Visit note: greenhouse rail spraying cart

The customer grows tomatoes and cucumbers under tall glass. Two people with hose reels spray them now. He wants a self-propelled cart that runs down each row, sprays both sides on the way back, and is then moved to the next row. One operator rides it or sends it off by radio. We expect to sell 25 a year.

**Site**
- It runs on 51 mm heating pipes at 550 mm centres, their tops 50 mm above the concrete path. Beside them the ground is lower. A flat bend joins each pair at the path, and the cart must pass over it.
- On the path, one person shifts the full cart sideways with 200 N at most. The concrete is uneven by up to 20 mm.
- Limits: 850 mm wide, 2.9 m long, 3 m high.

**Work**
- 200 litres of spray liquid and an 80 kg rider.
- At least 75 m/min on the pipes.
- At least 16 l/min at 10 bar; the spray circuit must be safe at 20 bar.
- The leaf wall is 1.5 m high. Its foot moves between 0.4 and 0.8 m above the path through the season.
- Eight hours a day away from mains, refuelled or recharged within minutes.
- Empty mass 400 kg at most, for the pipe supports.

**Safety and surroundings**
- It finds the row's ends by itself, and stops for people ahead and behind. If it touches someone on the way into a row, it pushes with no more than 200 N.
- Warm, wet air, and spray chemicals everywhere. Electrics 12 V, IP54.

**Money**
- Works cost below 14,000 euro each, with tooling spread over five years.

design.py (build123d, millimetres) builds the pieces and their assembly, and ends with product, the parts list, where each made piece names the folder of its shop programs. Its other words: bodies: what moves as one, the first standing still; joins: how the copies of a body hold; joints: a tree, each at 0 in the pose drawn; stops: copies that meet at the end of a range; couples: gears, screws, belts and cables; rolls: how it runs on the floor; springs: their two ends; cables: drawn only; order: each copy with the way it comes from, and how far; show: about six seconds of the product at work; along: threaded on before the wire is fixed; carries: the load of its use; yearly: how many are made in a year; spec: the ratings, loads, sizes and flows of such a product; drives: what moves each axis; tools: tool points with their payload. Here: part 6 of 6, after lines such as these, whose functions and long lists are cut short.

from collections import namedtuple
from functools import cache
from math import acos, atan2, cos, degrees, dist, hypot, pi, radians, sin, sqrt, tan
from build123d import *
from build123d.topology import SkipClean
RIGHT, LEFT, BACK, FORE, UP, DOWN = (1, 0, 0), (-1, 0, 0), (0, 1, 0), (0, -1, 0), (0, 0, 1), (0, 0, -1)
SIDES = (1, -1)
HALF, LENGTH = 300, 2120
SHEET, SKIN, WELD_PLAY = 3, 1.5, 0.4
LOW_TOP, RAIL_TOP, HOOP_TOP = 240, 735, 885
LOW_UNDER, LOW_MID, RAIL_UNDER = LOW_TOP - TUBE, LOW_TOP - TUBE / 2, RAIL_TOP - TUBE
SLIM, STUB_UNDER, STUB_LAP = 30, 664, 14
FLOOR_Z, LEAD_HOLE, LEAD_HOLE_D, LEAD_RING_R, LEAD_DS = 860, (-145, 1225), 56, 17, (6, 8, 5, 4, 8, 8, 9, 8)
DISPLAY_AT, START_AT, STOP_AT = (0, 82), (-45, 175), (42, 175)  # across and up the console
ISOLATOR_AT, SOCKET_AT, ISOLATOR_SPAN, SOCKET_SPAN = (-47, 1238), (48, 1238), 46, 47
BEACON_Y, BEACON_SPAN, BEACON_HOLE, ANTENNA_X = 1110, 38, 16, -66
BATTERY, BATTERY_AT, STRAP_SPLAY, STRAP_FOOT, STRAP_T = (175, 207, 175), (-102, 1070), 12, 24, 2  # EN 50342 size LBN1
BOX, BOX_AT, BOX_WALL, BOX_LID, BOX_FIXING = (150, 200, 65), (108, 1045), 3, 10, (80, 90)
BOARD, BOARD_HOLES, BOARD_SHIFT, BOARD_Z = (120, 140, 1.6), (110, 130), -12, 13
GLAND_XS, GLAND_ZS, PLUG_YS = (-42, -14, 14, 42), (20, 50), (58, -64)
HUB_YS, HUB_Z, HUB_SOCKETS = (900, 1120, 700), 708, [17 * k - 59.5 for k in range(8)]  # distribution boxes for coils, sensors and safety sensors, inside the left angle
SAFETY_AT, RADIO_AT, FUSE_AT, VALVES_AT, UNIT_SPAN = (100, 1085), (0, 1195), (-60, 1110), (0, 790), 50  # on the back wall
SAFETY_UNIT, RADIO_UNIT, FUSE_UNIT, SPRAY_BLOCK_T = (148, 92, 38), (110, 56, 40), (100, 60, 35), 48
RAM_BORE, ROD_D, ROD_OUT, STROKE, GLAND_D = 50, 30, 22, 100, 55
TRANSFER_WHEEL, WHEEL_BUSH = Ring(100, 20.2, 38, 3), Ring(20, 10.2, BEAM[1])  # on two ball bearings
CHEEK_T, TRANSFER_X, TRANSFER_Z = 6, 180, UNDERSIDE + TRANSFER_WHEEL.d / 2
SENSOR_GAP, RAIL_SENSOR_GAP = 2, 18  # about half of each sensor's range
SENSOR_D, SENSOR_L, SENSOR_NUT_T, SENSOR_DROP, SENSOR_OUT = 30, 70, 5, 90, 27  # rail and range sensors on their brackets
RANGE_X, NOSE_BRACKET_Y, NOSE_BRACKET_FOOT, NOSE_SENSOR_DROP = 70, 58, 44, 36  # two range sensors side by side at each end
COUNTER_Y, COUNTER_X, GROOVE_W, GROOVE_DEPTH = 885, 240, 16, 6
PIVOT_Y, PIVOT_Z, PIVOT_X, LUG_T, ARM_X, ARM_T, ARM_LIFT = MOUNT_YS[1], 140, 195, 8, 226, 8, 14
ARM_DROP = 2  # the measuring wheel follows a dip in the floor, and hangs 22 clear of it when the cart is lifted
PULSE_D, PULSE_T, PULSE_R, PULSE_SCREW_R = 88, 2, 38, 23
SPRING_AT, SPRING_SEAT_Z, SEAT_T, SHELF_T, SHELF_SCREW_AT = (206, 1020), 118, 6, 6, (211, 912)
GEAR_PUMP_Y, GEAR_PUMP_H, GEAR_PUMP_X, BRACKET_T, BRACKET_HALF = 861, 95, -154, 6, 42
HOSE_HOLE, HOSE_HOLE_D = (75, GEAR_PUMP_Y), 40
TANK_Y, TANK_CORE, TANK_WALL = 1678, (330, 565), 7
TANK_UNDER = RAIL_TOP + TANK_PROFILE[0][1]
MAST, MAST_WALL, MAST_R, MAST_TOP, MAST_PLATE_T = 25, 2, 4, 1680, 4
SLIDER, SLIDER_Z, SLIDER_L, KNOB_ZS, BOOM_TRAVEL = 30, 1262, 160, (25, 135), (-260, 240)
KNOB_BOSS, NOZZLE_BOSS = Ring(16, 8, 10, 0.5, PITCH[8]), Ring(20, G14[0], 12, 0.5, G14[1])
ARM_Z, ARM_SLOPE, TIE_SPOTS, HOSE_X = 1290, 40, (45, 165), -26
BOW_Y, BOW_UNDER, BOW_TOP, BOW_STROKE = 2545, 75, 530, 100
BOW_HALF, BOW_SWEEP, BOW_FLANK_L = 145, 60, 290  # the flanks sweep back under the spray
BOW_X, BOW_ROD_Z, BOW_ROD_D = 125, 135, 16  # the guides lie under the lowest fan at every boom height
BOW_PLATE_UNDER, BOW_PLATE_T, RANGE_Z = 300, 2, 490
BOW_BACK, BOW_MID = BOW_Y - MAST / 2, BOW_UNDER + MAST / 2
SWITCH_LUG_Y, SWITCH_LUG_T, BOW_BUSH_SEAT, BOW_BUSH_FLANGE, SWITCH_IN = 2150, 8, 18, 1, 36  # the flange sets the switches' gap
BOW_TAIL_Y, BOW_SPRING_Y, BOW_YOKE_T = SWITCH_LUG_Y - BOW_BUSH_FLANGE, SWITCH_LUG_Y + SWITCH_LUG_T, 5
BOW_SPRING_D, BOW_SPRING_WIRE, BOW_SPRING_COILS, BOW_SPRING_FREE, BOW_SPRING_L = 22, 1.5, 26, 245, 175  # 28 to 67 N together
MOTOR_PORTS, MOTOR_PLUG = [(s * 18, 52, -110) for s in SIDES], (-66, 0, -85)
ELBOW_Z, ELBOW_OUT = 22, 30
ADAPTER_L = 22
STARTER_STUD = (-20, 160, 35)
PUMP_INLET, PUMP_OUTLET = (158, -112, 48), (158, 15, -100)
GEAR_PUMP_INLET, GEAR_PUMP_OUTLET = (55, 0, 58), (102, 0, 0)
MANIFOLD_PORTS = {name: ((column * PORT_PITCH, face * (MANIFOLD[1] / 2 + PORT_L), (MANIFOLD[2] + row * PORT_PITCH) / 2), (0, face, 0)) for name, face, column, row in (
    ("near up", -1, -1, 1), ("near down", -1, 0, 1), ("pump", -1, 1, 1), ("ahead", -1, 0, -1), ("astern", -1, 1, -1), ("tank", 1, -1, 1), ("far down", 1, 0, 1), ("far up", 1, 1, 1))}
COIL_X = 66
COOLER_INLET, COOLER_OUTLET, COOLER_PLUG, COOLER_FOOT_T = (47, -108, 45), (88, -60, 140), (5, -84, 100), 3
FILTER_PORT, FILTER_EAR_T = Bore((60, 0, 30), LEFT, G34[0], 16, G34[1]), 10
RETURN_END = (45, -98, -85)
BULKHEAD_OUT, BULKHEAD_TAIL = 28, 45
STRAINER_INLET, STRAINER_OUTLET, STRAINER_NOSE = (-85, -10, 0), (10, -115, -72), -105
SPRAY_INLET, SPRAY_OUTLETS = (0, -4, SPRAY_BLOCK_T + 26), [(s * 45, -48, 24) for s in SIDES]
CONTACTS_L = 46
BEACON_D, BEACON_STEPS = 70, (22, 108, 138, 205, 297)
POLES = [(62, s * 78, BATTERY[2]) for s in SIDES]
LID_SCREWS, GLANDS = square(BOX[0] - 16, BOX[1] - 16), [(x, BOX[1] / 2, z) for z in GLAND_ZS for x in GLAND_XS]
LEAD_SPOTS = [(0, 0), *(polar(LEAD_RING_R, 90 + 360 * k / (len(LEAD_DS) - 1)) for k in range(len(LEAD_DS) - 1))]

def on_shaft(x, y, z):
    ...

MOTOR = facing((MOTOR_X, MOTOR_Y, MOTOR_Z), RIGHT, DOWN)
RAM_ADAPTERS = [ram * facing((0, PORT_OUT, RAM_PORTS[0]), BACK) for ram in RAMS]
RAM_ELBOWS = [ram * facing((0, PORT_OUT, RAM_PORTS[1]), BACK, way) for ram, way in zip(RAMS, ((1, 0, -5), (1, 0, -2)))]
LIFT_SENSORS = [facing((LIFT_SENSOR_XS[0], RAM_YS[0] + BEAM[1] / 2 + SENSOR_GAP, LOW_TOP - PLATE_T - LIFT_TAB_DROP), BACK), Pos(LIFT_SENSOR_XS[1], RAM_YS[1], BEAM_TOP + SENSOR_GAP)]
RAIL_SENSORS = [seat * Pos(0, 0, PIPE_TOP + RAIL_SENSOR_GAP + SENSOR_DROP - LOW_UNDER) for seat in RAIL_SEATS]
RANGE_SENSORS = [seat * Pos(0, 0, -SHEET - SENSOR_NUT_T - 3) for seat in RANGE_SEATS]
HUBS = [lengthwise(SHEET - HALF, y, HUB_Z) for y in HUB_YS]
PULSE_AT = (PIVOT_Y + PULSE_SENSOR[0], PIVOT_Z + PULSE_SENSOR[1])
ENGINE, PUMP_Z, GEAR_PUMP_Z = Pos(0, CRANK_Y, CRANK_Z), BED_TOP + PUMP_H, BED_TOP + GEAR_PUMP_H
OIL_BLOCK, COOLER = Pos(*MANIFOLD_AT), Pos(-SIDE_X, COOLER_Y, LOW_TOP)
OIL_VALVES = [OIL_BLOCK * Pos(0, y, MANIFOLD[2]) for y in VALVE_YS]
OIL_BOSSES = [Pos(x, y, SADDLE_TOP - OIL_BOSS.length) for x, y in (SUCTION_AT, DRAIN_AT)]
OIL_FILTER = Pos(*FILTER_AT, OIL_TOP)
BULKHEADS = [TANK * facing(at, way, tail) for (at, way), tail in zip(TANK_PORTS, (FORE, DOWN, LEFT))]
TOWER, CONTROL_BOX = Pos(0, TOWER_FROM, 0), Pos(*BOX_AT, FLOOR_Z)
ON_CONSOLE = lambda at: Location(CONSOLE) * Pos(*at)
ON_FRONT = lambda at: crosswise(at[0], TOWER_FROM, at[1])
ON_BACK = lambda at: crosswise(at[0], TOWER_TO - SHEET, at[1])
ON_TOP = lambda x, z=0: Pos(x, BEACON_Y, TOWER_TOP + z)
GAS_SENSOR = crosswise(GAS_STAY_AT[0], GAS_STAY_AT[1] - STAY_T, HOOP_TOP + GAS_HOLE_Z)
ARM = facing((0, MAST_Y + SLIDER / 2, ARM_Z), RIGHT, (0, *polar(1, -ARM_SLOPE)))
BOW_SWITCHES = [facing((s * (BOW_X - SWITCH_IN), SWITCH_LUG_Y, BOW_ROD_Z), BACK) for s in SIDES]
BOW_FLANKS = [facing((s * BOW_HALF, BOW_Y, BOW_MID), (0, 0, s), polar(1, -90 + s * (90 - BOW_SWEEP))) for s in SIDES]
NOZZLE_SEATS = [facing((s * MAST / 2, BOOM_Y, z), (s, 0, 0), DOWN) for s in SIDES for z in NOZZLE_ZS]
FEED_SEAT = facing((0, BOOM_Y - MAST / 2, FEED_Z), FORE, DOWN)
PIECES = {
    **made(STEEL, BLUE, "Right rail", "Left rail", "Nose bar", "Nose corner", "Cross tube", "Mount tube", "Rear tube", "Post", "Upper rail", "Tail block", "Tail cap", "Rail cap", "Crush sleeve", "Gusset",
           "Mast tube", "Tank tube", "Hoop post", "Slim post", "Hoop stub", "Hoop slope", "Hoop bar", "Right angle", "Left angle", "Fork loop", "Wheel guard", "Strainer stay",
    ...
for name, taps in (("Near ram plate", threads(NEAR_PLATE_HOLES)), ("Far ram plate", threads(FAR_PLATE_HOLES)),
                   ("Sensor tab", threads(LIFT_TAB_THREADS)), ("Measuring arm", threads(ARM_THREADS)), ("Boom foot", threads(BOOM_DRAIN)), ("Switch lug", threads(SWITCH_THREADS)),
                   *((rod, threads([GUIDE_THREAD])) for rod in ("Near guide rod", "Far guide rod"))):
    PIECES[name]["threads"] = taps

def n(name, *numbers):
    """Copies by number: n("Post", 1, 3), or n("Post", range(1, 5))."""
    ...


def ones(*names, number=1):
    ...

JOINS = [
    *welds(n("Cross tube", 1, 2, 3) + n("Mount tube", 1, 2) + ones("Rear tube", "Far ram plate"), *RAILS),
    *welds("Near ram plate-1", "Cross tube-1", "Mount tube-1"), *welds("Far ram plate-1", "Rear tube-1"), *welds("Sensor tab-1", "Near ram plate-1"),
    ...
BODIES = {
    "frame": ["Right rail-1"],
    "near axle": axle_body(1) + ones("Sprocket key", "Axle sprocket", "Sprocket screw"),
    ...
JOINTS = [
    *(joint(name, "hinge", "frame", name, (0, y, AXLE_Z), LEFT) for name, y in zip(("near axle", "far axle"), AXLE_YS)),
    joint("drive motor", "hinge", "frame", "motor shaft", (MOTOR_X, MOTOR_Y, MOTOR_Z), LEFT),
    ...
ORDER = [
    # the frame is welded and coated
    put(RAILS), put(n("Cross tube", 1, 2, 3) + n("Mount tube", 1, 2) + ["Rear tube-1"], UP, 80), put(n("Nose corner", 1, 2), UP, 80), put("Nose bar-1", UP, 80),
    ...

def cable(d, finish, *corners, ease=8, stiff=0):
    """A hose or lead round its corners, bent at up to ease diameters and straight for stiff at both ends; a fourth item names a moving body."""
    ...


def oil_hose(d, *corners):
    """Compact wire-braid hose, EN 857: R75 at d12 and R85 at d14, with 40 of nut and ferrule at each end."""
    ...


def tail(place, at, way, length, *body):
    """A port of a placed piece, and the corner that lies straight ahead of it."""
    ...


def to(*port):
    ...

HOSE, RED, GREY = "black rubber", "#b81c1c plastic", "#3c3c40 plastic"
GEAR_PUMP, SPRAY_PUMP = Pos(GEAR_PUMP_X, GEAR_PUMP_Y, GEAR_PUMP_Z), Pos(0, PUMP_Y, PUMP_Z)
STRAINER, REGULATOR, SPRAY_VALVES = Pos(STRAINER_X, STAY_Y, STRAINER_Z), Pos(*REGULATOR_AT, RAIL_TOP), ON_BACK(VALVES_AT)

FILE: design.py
UNDER, SPRAY_LANE_Z = LOW_TOP + 22, TANK_UNDER - SLIM - 12  # hoses run between frame and subframe, and under the tank's cradle
LOOM_X, LOOM_Y, LOOM_Z, LOOM_PITCH = -246, 1301, HUB_Z - 9, 4.5  # leads run clear over the belt guard, tied under the tank tube, then down and inside the left rail
oil_port = lambda name, length: tail(OIL_BLOCK, *MANIFOLD_PORTS[name], length)
elbow = lambda place, length, *body: to(place, (ELBOW_OUT, 0, ELBOW_Z), RIGHT, length, *body)
adapter = lambda k, length: to(RAM_ADAPTERS[k], (0, 0, ADAPTER_L), UP, length)
bulkhead = lambda k, length: to(BULKHEADS[k], (BULKHEAD_TAIL, 0, BULKHEAD_OUT), RIGHT, length)
spray_outlet = lambda k, length: tail(SPRAY_VALVES, SPRAY_OUTLETS[k], FORE, length)
on_arm = lambda spot: (*(ARM * Pos(spot, 0, HOSE_X)).position, "boom")
socket = lambda hub, k, x: tail(HUBS[hub], (HUB_SOCKETS[k], 0, 26), UP, x + HALF - SHEET - 26)
plug = lambda at, height, x, z, length: tail(ON_BACK(at), (x, -height / 2 - 8, z), FORE, length)
safety, fuses, radio = (lambda *spot, at=at, unit=unit: plug(at, unit[1], *spot) for at, unit in ((SAFETY_AT, SAFETY_UNIT), (FUSE_AT, FUSE_UNIT), (RADIO_AT, RADIO_UNIT)))
isolator = lambda side, length: tail(ON_FRONT(ISOLATOR_AT), (side * 8, 0, -56), DOWN, length)
pole = lambda k, length: tail(Pos(*BATTERY_AT, FLOOR_Z), POLES[k], UP, length)
contacts = lambda at, length: tail(ON_CONSOLE(at), (0, 0, -SHEET - CONTACTS_L), DOWN, length)
entry = lambda k, above, below: [(LEAD_HOLE[0] + LEAD_SPOTS[k][0], LEAD_HOLE[1] + LEAD_SPOTS[k][1], z) for z in (above, FLOOR_Z + 4, FLOOR_Z - SHEET - 4, below)]
sensor_end = lambda place, length, *body: to(place, (0, 0, SENSOR_L), UP, length, *body)
lane = lambda k: LOOM_X + LOOM_PITCH * k


def loom(hub, k, x, z):
    """From its socket over the belt guard and down behind it, so that the guard comes off sideways; the safety leads lie one layer in."""
    y, top = (size - LOOM_PITCH * (hub == 2) for size in (LOOM_Y, LOOM_Z))
    return [*socket(hub, k, x), (x, HUB_YS[hub] + HUB_SOCKETS[k] + 40, top), (x, y, top), (x, y, z)]


def nose_lead(k):
    x, z = lane(3 - k), LOW_UNDER - 7
    return cable(4, GREY, *loom(2, 3 - k, x, z), (x, 290 - 10 * k, z), *sensor_end(RANGE_SENSORS[k], 40))


def switch_lead(k):
    """Along the back of the rear tube, and over an outrigger."""
    x, y, z, end = lane(4 + k), LENGTH + 25 - 5 * k, LOW_TOP + 3, BOW_SWITCHES[k].position.X
    return cable(4, GREY, *loom(2, 4 + k, x, z), (x, y, z), (-BOW_X - SLIM, y, LOW_UNDER + 12), (end, y, LOW_UNDER + 12), (end, SWITCH_LUG_Y + 75, LOW_UNDER - 10), *to(BOW_SWITCHES[k], (0, 0, 50), UP, 25))


def bow_lead(k):
    """It hangs in a loop from the frame to the left flank, and follows the bow under the spray."""
    x, z, low, side = lane(6 + k), LOW_TOP + 20, BOW_MID + 5 * k, SIDES[k] * (BOW_X - 32)
    flank = [(*(BOW_FLANKS[1] * Pos(run, -MAST / 2 - 3, BOW_MID - low)).position, "bow") for run in (BOW_FLANK_L - 60, 9)]
    return cable(4, GREY, *loom(2, 6 + k, x, z), (x, LENGTH + 25, z), (x + 20, LENGTH + 40, 150), *flank, (side, BOW_BACK - 3, low, "bow"), (side, BOW_BACK - 8, RANGE_Z - 110, "bow"),
                 (SIDES[k] * RANGE_X, BOW_BACK - 82, RANGE_Z - 50, "bow"), *sensor_end(RANGE_SENSORS[2 + k], 22, "bow"))


def coil_lead(k, valve, side):
    x, z = lane(7.5 + 1.3 * k), SPRAY_LANE_Z - 14 + 7 * (k == 0)
    return cable(5, GREY, *loom(0, k, x, z + 5 * k), *to(valve, (side * COIL_X, 0, 76), UP, z - valve.position.Z - 76))


def gland(k, length):
    """From a plug on the controller out through its gland: the lower four lie in line, the upper four stand upright."""
    x, y, z = (CONTROL_BOX * Pos(GLANDS[k])).position
    plug_y = BOX_AT[1] + PLUG_YS[k // 4]
    return [*([(x, plug_y, FLOOR_Z + BOARD_Z + 10)] if k > 3 else []), (x, plug_y, z), (x, y + 24, z), (x, y + length, z)]


# Oil, 80 bar: tank > strainer > gear pump, 14 l/min at 3000 rpm > manifold > travel valve > motor, or lift valve > throttles > both rams; back through cooler and filter.
#   13 l/min give 225 rpm, 85 m/min on the pipes. Travel at 25 to 35 bar turns 0.8 kW at most into heat; cooler (30 W/K) and tank (6 W/K) hold the oil 23 K over the air.
# Spray liquid, 20 bar at most: sump > strainer > diaphragm pump > regulator > spray valves > boom or return; the surplus feeds the agitator's jet, at 18 m/s.
#   Twelve nozzles take 19 of the pump's 40 l/min at 10 bar. A cock under the sump and one in the boom's foot drain and flush the circuit.
# Supply rails:
#   12 V battery, 44 Ah > isolator > starter, 120 A, 16 mm2, and the three rails below: turning it off drops the run relay and stops the engine.
#   The engine's 10 A coil (fuse 15 A) and the socket (fuse 10 A) charge on the isolator's battery side.
#   12 V logic, fuse 3 A > safety controller and controller J1 > display and radio (CAN, J5, J6, and on to the safety controller), beacon (J7), sensors (J3).
#   12 V coils, fuse 7.5 A > the safety controller's outputs > controller J1, as three feeds: ahead and astern, each to its own travel coil (J2);
#     and the switched rail, from two outputs, to the lift and spray coils (J2) and the engine's relays (J4). Travel and lift never pull together.
#   12 V fan, fuse 5 A > the cooler's thermostat > its fan, 2 A.
# Drivers: travel valve 2 x 1.8 A (PWM), lift valve 2 x 2.2 A, spray valves 2 x 1.5 A, start relay, run relay, lamp and sounder: one MOSFET each.
#   Display, radio and program stop the engine by the run relay.
# Controller inputs: two rail sensors, two lift sensors, the carbon monoxide sensor and the pressure transducer (analogue) by the sensor trunk; start button on J8; distance and range by CAN.
#   The carbon monoxide sensor conducts when clear: at 20 ppm, or with a broken lead, the program drops the run relay and sounds the alarm.
# Safety inputs, each in two channels: stop button; by the safety trunk, nose range pair, bow range pair, bow switches, and speed from measuring wheel and drive motor.
#   All conduct when clear, so a broken lead stops the cart, as does a pair that disagrees for a second. The start button resets.
#   A feed that is cut centres the travel valve whatever its MOSFET does, and the counterbalance valve brakes.
#   The stop button, or a cart that runs on without a feed, cuts all three: the check valves hold, the run relay drops and earths the ignition.
# Stopping, on wet pipes at 0.65 m/s2:
#   Boom first: either bow sensor that sees anything within 2.5 m allows only creep, 0.2 m/s, which is reached from 1.4 m/s in 2.2 m; the last 2.5 m of a row are run so too.
#     The safety controller cuts the feed if the speed doesn't fall, or passes 0.25 m/s in creep.
#     The bow trips its switches in 4 mm, at about 50 N; 0.1 s of reaction and 48 mm of braking stop the cart within 77 of the 100 mm stroke.
#     That cuts only the feed ahead: the engine runs on, and the cart backs off by console or radio.
#   Nose first: either nose sensor that sees anything within 2.5 m cuts the feed astern, and the cart stands in 1.9 m.
#     While they see it, the cart only creeps, and only as long as the start button is held. Their lobes rise by 2 to 18 degrees; the pipe bend is 12 or more off their axes.
#   A rail sensor leads its axle by 0.22 m or more.
# Ferrules, hose clips and the ties along the frame are left out
CABLES = [
    # oil
    cable(28, HOSE, *tail(OIL_BOSSES[0], (0, 0, -36), DOWN, 85), *to(GEAR_PUMP, GEAR_PUMP_INLET, UP, 85)),
    oil_hose(14, *tail(GEAR_PUMP, GEAR_PUMP_OUTLET, RIGHT, HOSE_HOLE[0] - GEAR_PUMP_X - GEAR_PUMP_OUTLET[0]), (*HOSE_HOLE, 296), *oil_port("pump", 280)[::-1]),
    oil_hose(14, *oil_port("ahead", 100), (-70, 1170, 122), *to(MOTOR, MOTOR_PORTS[0], BACK, 60)[1:]),
    oil_hose(14, *oil_port("astern", 100), (-70, 1160, 158), *to(MOTOR, MOTOR_PORTS[1], BACK, 60)[1:]),
    oil_hose(12, *oil_port("near up", 65), (-150, 1275, 290), (-150, 760, 300), *adapter(0, 130)),

    oil_hose(12, *oil_port("near down", 120), (-122, 1000, 285), (-110, 800, UNDER), *elbow(RAM_ELBOWS[0], 185)),
    oil_hose(12, *oil_port("far up", 90), *adapter(1, 90)),
    oil_hose(12, *oil_port("far down", 120), *elbow(RAM_ELBOWS[1], 125)),
    cable(19, HOSE, *oil_port("tank", 55), *to(COOLER, COOLER_INLET, FORE, 55), stiff=30),
    cable(19, HOSE, *tail(OIL_FILTER * Pos(FILTER_PORT.at), RETURN_END, DOWN, 85), (205, 724, 848), (238, 728, 760), (214, 780, 590), (182, 828, 470), (182, 835, 345), (182, 745, UNDER), (170, 610, UNDER),
          (20, 610, UNDER), (20, 1300, UNDER), (70, 1560, UNDER + 20), *to(COOLER, COOLER_OUTLET, RIGHT, 260), ease=14, stiff=30),
    # spray liquid
    cable(30, HOSE, *bulkhead(0, 230)[::-1], *to(STRAINER, STRAINER_INLET, LEFT, 100)),
    cable(30, HOSE, *tail(STRAINER, STRAINER_OUTLET, FORE, 110), (226, 868, 400), *to(SPRAY_PUMP, PUMP_INLET, FORE, 120)),
    cable(17, HOSE, *tail(SPRAY_PUMP, PUMP_OUTLET, DOWN, 76), (256, 1120, 320), (240, 1185, 450), *to(REGULATOR, (0, 0, -175), DOWN, 35)),
    cable(17, HOSE, *tail(REGULATOR, (0, 38, -165), DOWN, 90), (262, 1225, 400), (255, 1165, 290), (235, 1100, UNDER - 11), (120, 1150, UNDER - 11), (70, 1180, 225), *bulkhead(1, 285)),
    cable(17, HOSE, *tail(REGULATOR, (0, -48, 2), FORE, 40), (219, 1030, 680), (103, 1000, 690), *to(SPRAY_VALVES, SPRAY_INLET, UP, 110)),
    cable(16, HOSE, *spray_outlet(0, 70), (-62, 1237, 560), (-62, 1237, SPRAY_LANE_Z), (-62, 2135, SPRAY_LANE_Z), (-62, 2135, 620), (-235, 2125, 900), (-170, 2060, 1130), *bulkhead(2, 170)),
    cable(20, HOSE, *spray_outlet(1, 70), (-88, 1237, 580), (-88, 1237, SPRAY_LANE_Z), (-88, 2165, SPRAY_LANE_Z),
          (-88, 2165, 640), (160, 2165, 660), (160, 2165, 830), (-205, 2165, 900),  # this loop pays out as the boom is raised
          (-110, 2075, 1175, "boom"), *(on_arm(spot) for spot in (-75, TIE_SPOTS[0], TIE_SPOTS[1], 310)), elbow(FEED_SEAT * Pos(0, 0, NOZZLE_BOSS.length), 0, "boom")[0], ease=12),
    cable(3, "#e6e2d6 plastic", *((x, y, 480) for x, y in ((204, 836), (211, 868), (175, 873), (173, 811), (196, 808), (203, 832)))),  # a tie round the oil return and suction hoses
    # battery
    cable(8, RED, *pole(1, 150), (-70, 1040, 1190), *isolator(-1, 60)[::-1]),
    cable(8, RED, *isolator(1, 85), (-125, 1120, 1160), *entry(5, 1120, 770), (-100, 1000, 730), (-20, 830, 700), (-20, 832, 600), *to(ENGINE, STARTER_STUD, BACK, 26)),
    cable(8, HOSE, *pole(0, 45), (-150, 1150, 1085), *entry(4, 1000, 790), (-150, 1000, 775), (-135, 820, 700), (-135, 770, 625), (-135, 715, 590)),
    cable(4, RED, *isolator(1, 14), (-20, 1030, 1245), (-20, 1190, 1200), (-30, 1205, 1040), *fuses(32, 20, 35)[::-1]),
    cable(4, RED, *isolator(-1, 14), (-85, 1020, 1250), (-75, 1185, 1200), (-75, 1200, 1050), *fuses(-8, 20, 22)[::-1]),
    cable(4, HOSE, *pole(0, 18), (-85, 1195, 1045), *fuses(-20, 20, 35)[::-1]),
    cable(4, RED, *fuses(-36, 20, 60), *entry(3, 950, 815), (-175, 1000, 810), (-95, 900, 760), (-80, 810, 660), (-80, 775, 572)),
    cable(7, GREY, *tail(ON_FRONT(SOCKET_AT), (0, 0, -28), DOWN, 150), (5, 1190, 1100), (5, 1200, 1010), *fuses(18, 12, 62)[::-1]),
    cable(7, GREY, *fuses(6, 20, 90), *safety(-50, 12, 49)[::-1]),
    cable(5, GREY, *fuses(-30, 10, 80), *entry(2, 925, 780), (-176, 1248, 740), (-176, 1240, LOOM_Z - 6), (-176, LOOM_Y, LOOM_Z - 8), (-176, LOOM_Y, 450), (-238, 1400, 420), (-240, 1600, 400), *to(COOLER, COOLER_PLUG, FORE, 60)),
    # console
    cable(8, GREY, *gland(0, 70), (80, 1235, 960), *safety(-15, 20, 40)[::-1]),
    cable(5, GREY, *contacts(STOP_AT, 40), (110, 1170, 1160), (110, 1190, 986), *safety(10, 18, 45)[::-1]),
    cable(4, GREY, *contacts(START_AT, 20), (0, 1120, 1290), (150, 1180, 1110), (150, 1190, 986), *safety(50, 18, 45)[::-1]),
    cable(5, GREY, *radio(0, 24, 165), *safety(-62, 24, 37)[::-1]),
    cable(6, GREY, *gland(4, 46), (76, 1150, 1130), *to(ON_CONSOLE(DISPLAY_AT), (0, 0, -22), DOWN, 120)),
    cable(6, GREY, *gland(5, 58), (94, 1203, 990), (15, 1200, 1050), *radio(15, 18, 50)[::-1]),
    cable(6, GREY, *gland(6, 46), (122, 1170, 1140), *to(ON_TOP(0), (0, 0, BEACON_STEPS[1]), DOWN, 220)),
    cable(5, GREY, *gland(7, 46), (140, 1160, 1120), (-10, 1140, 1280), *contacts(START_AT, 40)[::-1]),
    cable(4, HOSE, *tail(ON_TOP(ANTENNA_X), (0, 0, -14), DOWN, 110), (-66, 1200, 1200), (-30, 1195, 1147), *radio(-12, 22, 13)[::-1]),
    # trunks
    cable(9, GREY, *gland(1, 60), *entry(6, 894, 745), (-200, 1040, 708), (-288, 1030, 708), to(HUBS[0], (87, 0, 9), RIGHT, 0)[0]),
    cable(8, GREY, *gland(2, 76), *entry(7, 915, 712), (-215, 1232, 712), *to(HUBS[1], (87, 0, 9), RIGHT, 30)),
    cable(8, GREY, *safety(-32, 19, 70), *entry(1, 961, 760), (-200, 1150, 724), (-200, 840, 722), *to(HUBS[2], (87, 0, 9), RIGHT, 28)),
    cable(6, GREY, *gland(3, 92), *entry(0, 935, 720), (-110, 1150, 712), (-60, 1000, 700), (-60, 900, 690), (-50, 800, 660), (-50, 775, 572)),
    # coils and sensors
    *(coil_lead(k, valve, side) for k, (side, valve) in enumerate((side, valve) for side in SIDES[::-1] for valve in OIL_VALVES[::-1])),
    *(cable(5, GREY, *socket(0, 6 + k, -160), (side * 60, 1130, 835), *to(SPRAY_VALVES, (side * 42, 42, 60), UP, 30)) for k, side in enumerate(SIDES)),
    cable(4, GREY, *socket(1, 7, -210), (-185, 1250, 760), (-135, 1252, 786), *to(SPRAY_VALVES, (-112, -4, 22), LEFT, 8)),
    cable(4, GREY, *socket(1, 3, -232), (-232, 1070, 740), (-232, 720, 740), (-262, 660, 740), (-262, 400, 740), (-200, 396, 900), *to(GAS_SENSOR, (0, 0, -14), DOWN, 25)),  # over the left angle, which keeps it off the tail pipe
    cable(4, GREY, *loom(1, 0, lane(0), 160), (lane(0), 700, 170), (lane(0), 560, 182), (lane(0), 150, 170), *sensor_end(RAIL_SENSORS[0], 22)),
    cable(4, GREY, *loom(1, 1, lane(1), 250), (lane(1), 560, 250), (-170, 560, 250), (-150, 560, 163), *to(LIFT_SENSORS[0], (0, 0, 50), UP, 30)),
    cable(4, GREY, *loom(1, 4, lane(4), 248), (lane(4), 1950, 248), (lane(4), 2140, 248), (lane(4), 2140, 165), *sensor_end(RAIL_SENSORS[1], 25)),
    cable(4, GREY, *loom(1, 5, lane(5), 254), (lane(5), 1950, 254), *to(LIFT_SENSORS[1], (0, 0, 50), UP, 30)),
    # safety sensors
    cable(4, GREY, *loom(2, 0, lane(0), 256), (lane(0), 1050, 256), (-150, 1045, 246), (110, 1040, 246), (110, 940, 225), (110, 900, 120),
          *to(on_shaft(COUNTER_X - PULSE_T - SENSOR_GAP, *PULSE_AT), (0, 0, 50), UP, 30, "measuring arm")),
    cable(4, GREY, *loom(2, 1, lane(1), 262), (lane(1), 1020, 262), (-150, 1000, 244), *to(MOTOR, MOTOR_PLUG, LEFT, 32)),
    *(lead(k) for lead in (nose_lead, switch_lead, bow_lead) for k in (0, 1)),
]

RIDER, LIQUID = 80, 200  # kg
SPRAY_BAR, OIL_BAR = 20, 80
TOUCH_DOWN = TRANSFER_Z - TRANSFER_WHEEL.d / 2  # the rest of the stroke raises the cart
product = {
    "name": "Greenhouse rail spraying cart",
    "yearly": 25,
    "pieces": PIECES,
    "bodies": BODIES,
    "joins": JOINS,
    "joints": JOINTS,
    "stops": [{"joint": "boom height", "at": at, "between": ["Boom sleeve-1", f"Stop screw-{k}"]} for k, at in enumerate(BOOM_TRAVEL, 1)]
    + [{"joint": "measuring arm", "at": at, "between": ["Spring seat-1", stop]} for at, stop in ((-ARM_DROP, "Spring rod-1"), (ARM_LIFT, "Spring rod nut-1"))]
    + [{"joint": f"{end} lift", "at": at, "between": ones("Ram rod", "Ram barrel", number=k)} for k, end in enumerate(("near", "far"), 1) for at in (0, STROKE)]
    + [{"joint": "bumper", "at": 0, "between": ["Bow yoke-1", "Bow bush-1"]}, {"joint": "bumper", "at": BOW_STROKE, "between": ["Bow post-1", "Bearer cap-3"]}],
    "couples": [
        {"follows": "drive motor", "drive": "near axle", "between": ["Motor sprocket-1", "Axle sprocket-1"], "belt": "Chain-1"},
        {"follows": "oil pump", "drive": "engine", "between": ["Oil pump pulley-1", "Engine pulley-1"], "belt": "Oil pump belt-1"},
        {"follows": "spray pump", "drive": "engine", "between": ["Spray pump pulley-1", "Engine pulley-1"], "belt": "Spray pump belt-1"},
    ],
    "springs": [{"copy": "Arm spring-1", "from": ["frame", [*SPRING_AT, LOW_UNDER]], "to": ["measuring arm", [*SPRING_AT, SPRING_SEAT_Z]]},
                *({"copy": f"Bow spring-{k}", "from": ["frame", [s * BOW_X, BOW_SPRING_Y, BOW_ROD_Z]], "to": ["bow", [s * BOW_X, BOW_SPRING_Y + BOW_SPRING_L, BOW_ROD_Z]]} for k, s in enumerate(SIDES, 1))],
    # it rolls on its discs, as on the path; in the row the drums run on the heating pipes
    "rolls": {"along": list(BACK), "wheels": [["near axle", "Wheel disc-1"], ["near axle", "Wheel disc-2"], ["far axle", "Wheel disc-3"], ["far axle", "Wheel disc-4"], ["measuring wheel", "Measuring wheel-1"]],
              "driven_by": "near axle"},
    "drives": [
        {"joint": "near axle", "by": ["Drive motor-1", "Motor shaft-1"], "rated": 50, "peak": 55, "speed": 1350, "brake": True},  # 85 m/min on the pipes; the counterbalance valve brakes
        *({"joint": f"{end} lift", "by": ones("Ram barrel", "Ram rod", number=k), "rated": 12000, "peak": 15000, "speed": 30, "brake": True} for k, end in enumerate(("near", "far"), 1)),
        {"joint": "engine", "by": ["Engine block-1", "Crankshaft-1"], "rated": 16, "peak": 19, "speed": 18000},  # governed to 3000 rpm; it only turns forward
    ],
    "tools": [{"on": "Spray tank-1", "at": [0, TANK_Y, TANK_UNDER + TANK_WALL], "payload_kg": LIQUID}],
    "carries": [{"on": ["Deck-1"], "newtons": RIDER * 10}, {"on": ["Spray tank-1"], "newtons": LIQUID * 10}],
    "cables": CABLES,
    "order": ORDER,
    "show": [
        {"move": {"engine": 1800, "near axle": 500}, "seconds": 2, "steady": True},
        {"move": {"engine": 2700, "lower knob": 360, "upper knob": 360}, "seconds": 0.5},
        {"move": {"engine": 3600, "boom height": BOOM_TRAVEL[1]}, "seconds": 1},
        {"move": {"engine": 4500, "lower knob": 0, "upper knob": 0}, "seconds": 0.5},
        {"move": {"engine": 6300, "near axle": 0}, "seconds": 2, "steady": True},
        {"move": {"engine": 7200, "near lift": TOUCH_DOWN, "far lift": TOUCH_DOWN}, "seconds": 2},
    ],
    "spec": {
        "grams": 335000,
        "size": [None, None, None], "volts": 12, "ip": 54,
        "loads": [*({"in": barrel, "bar": OIL_BAR} for barrel in n("Ram barrel", 1, 2)), {"in": "Boom pipe-1", "bar": SPRAY_BAR}],
        "flows": [{"of": "water", "bar": SPRAY_BAR, "in": list((FEED_SEAT * Pos(ELBOW_OUT - 2, 0, NOZZLE_BOSS.length + ELBOW_Z)).position),
                   "out": list((NOZZLE_SEATS[0] * Pos(0, 0, NOZZLE_BOSS.length + 12)).position), "bore": 7}],
    },
}
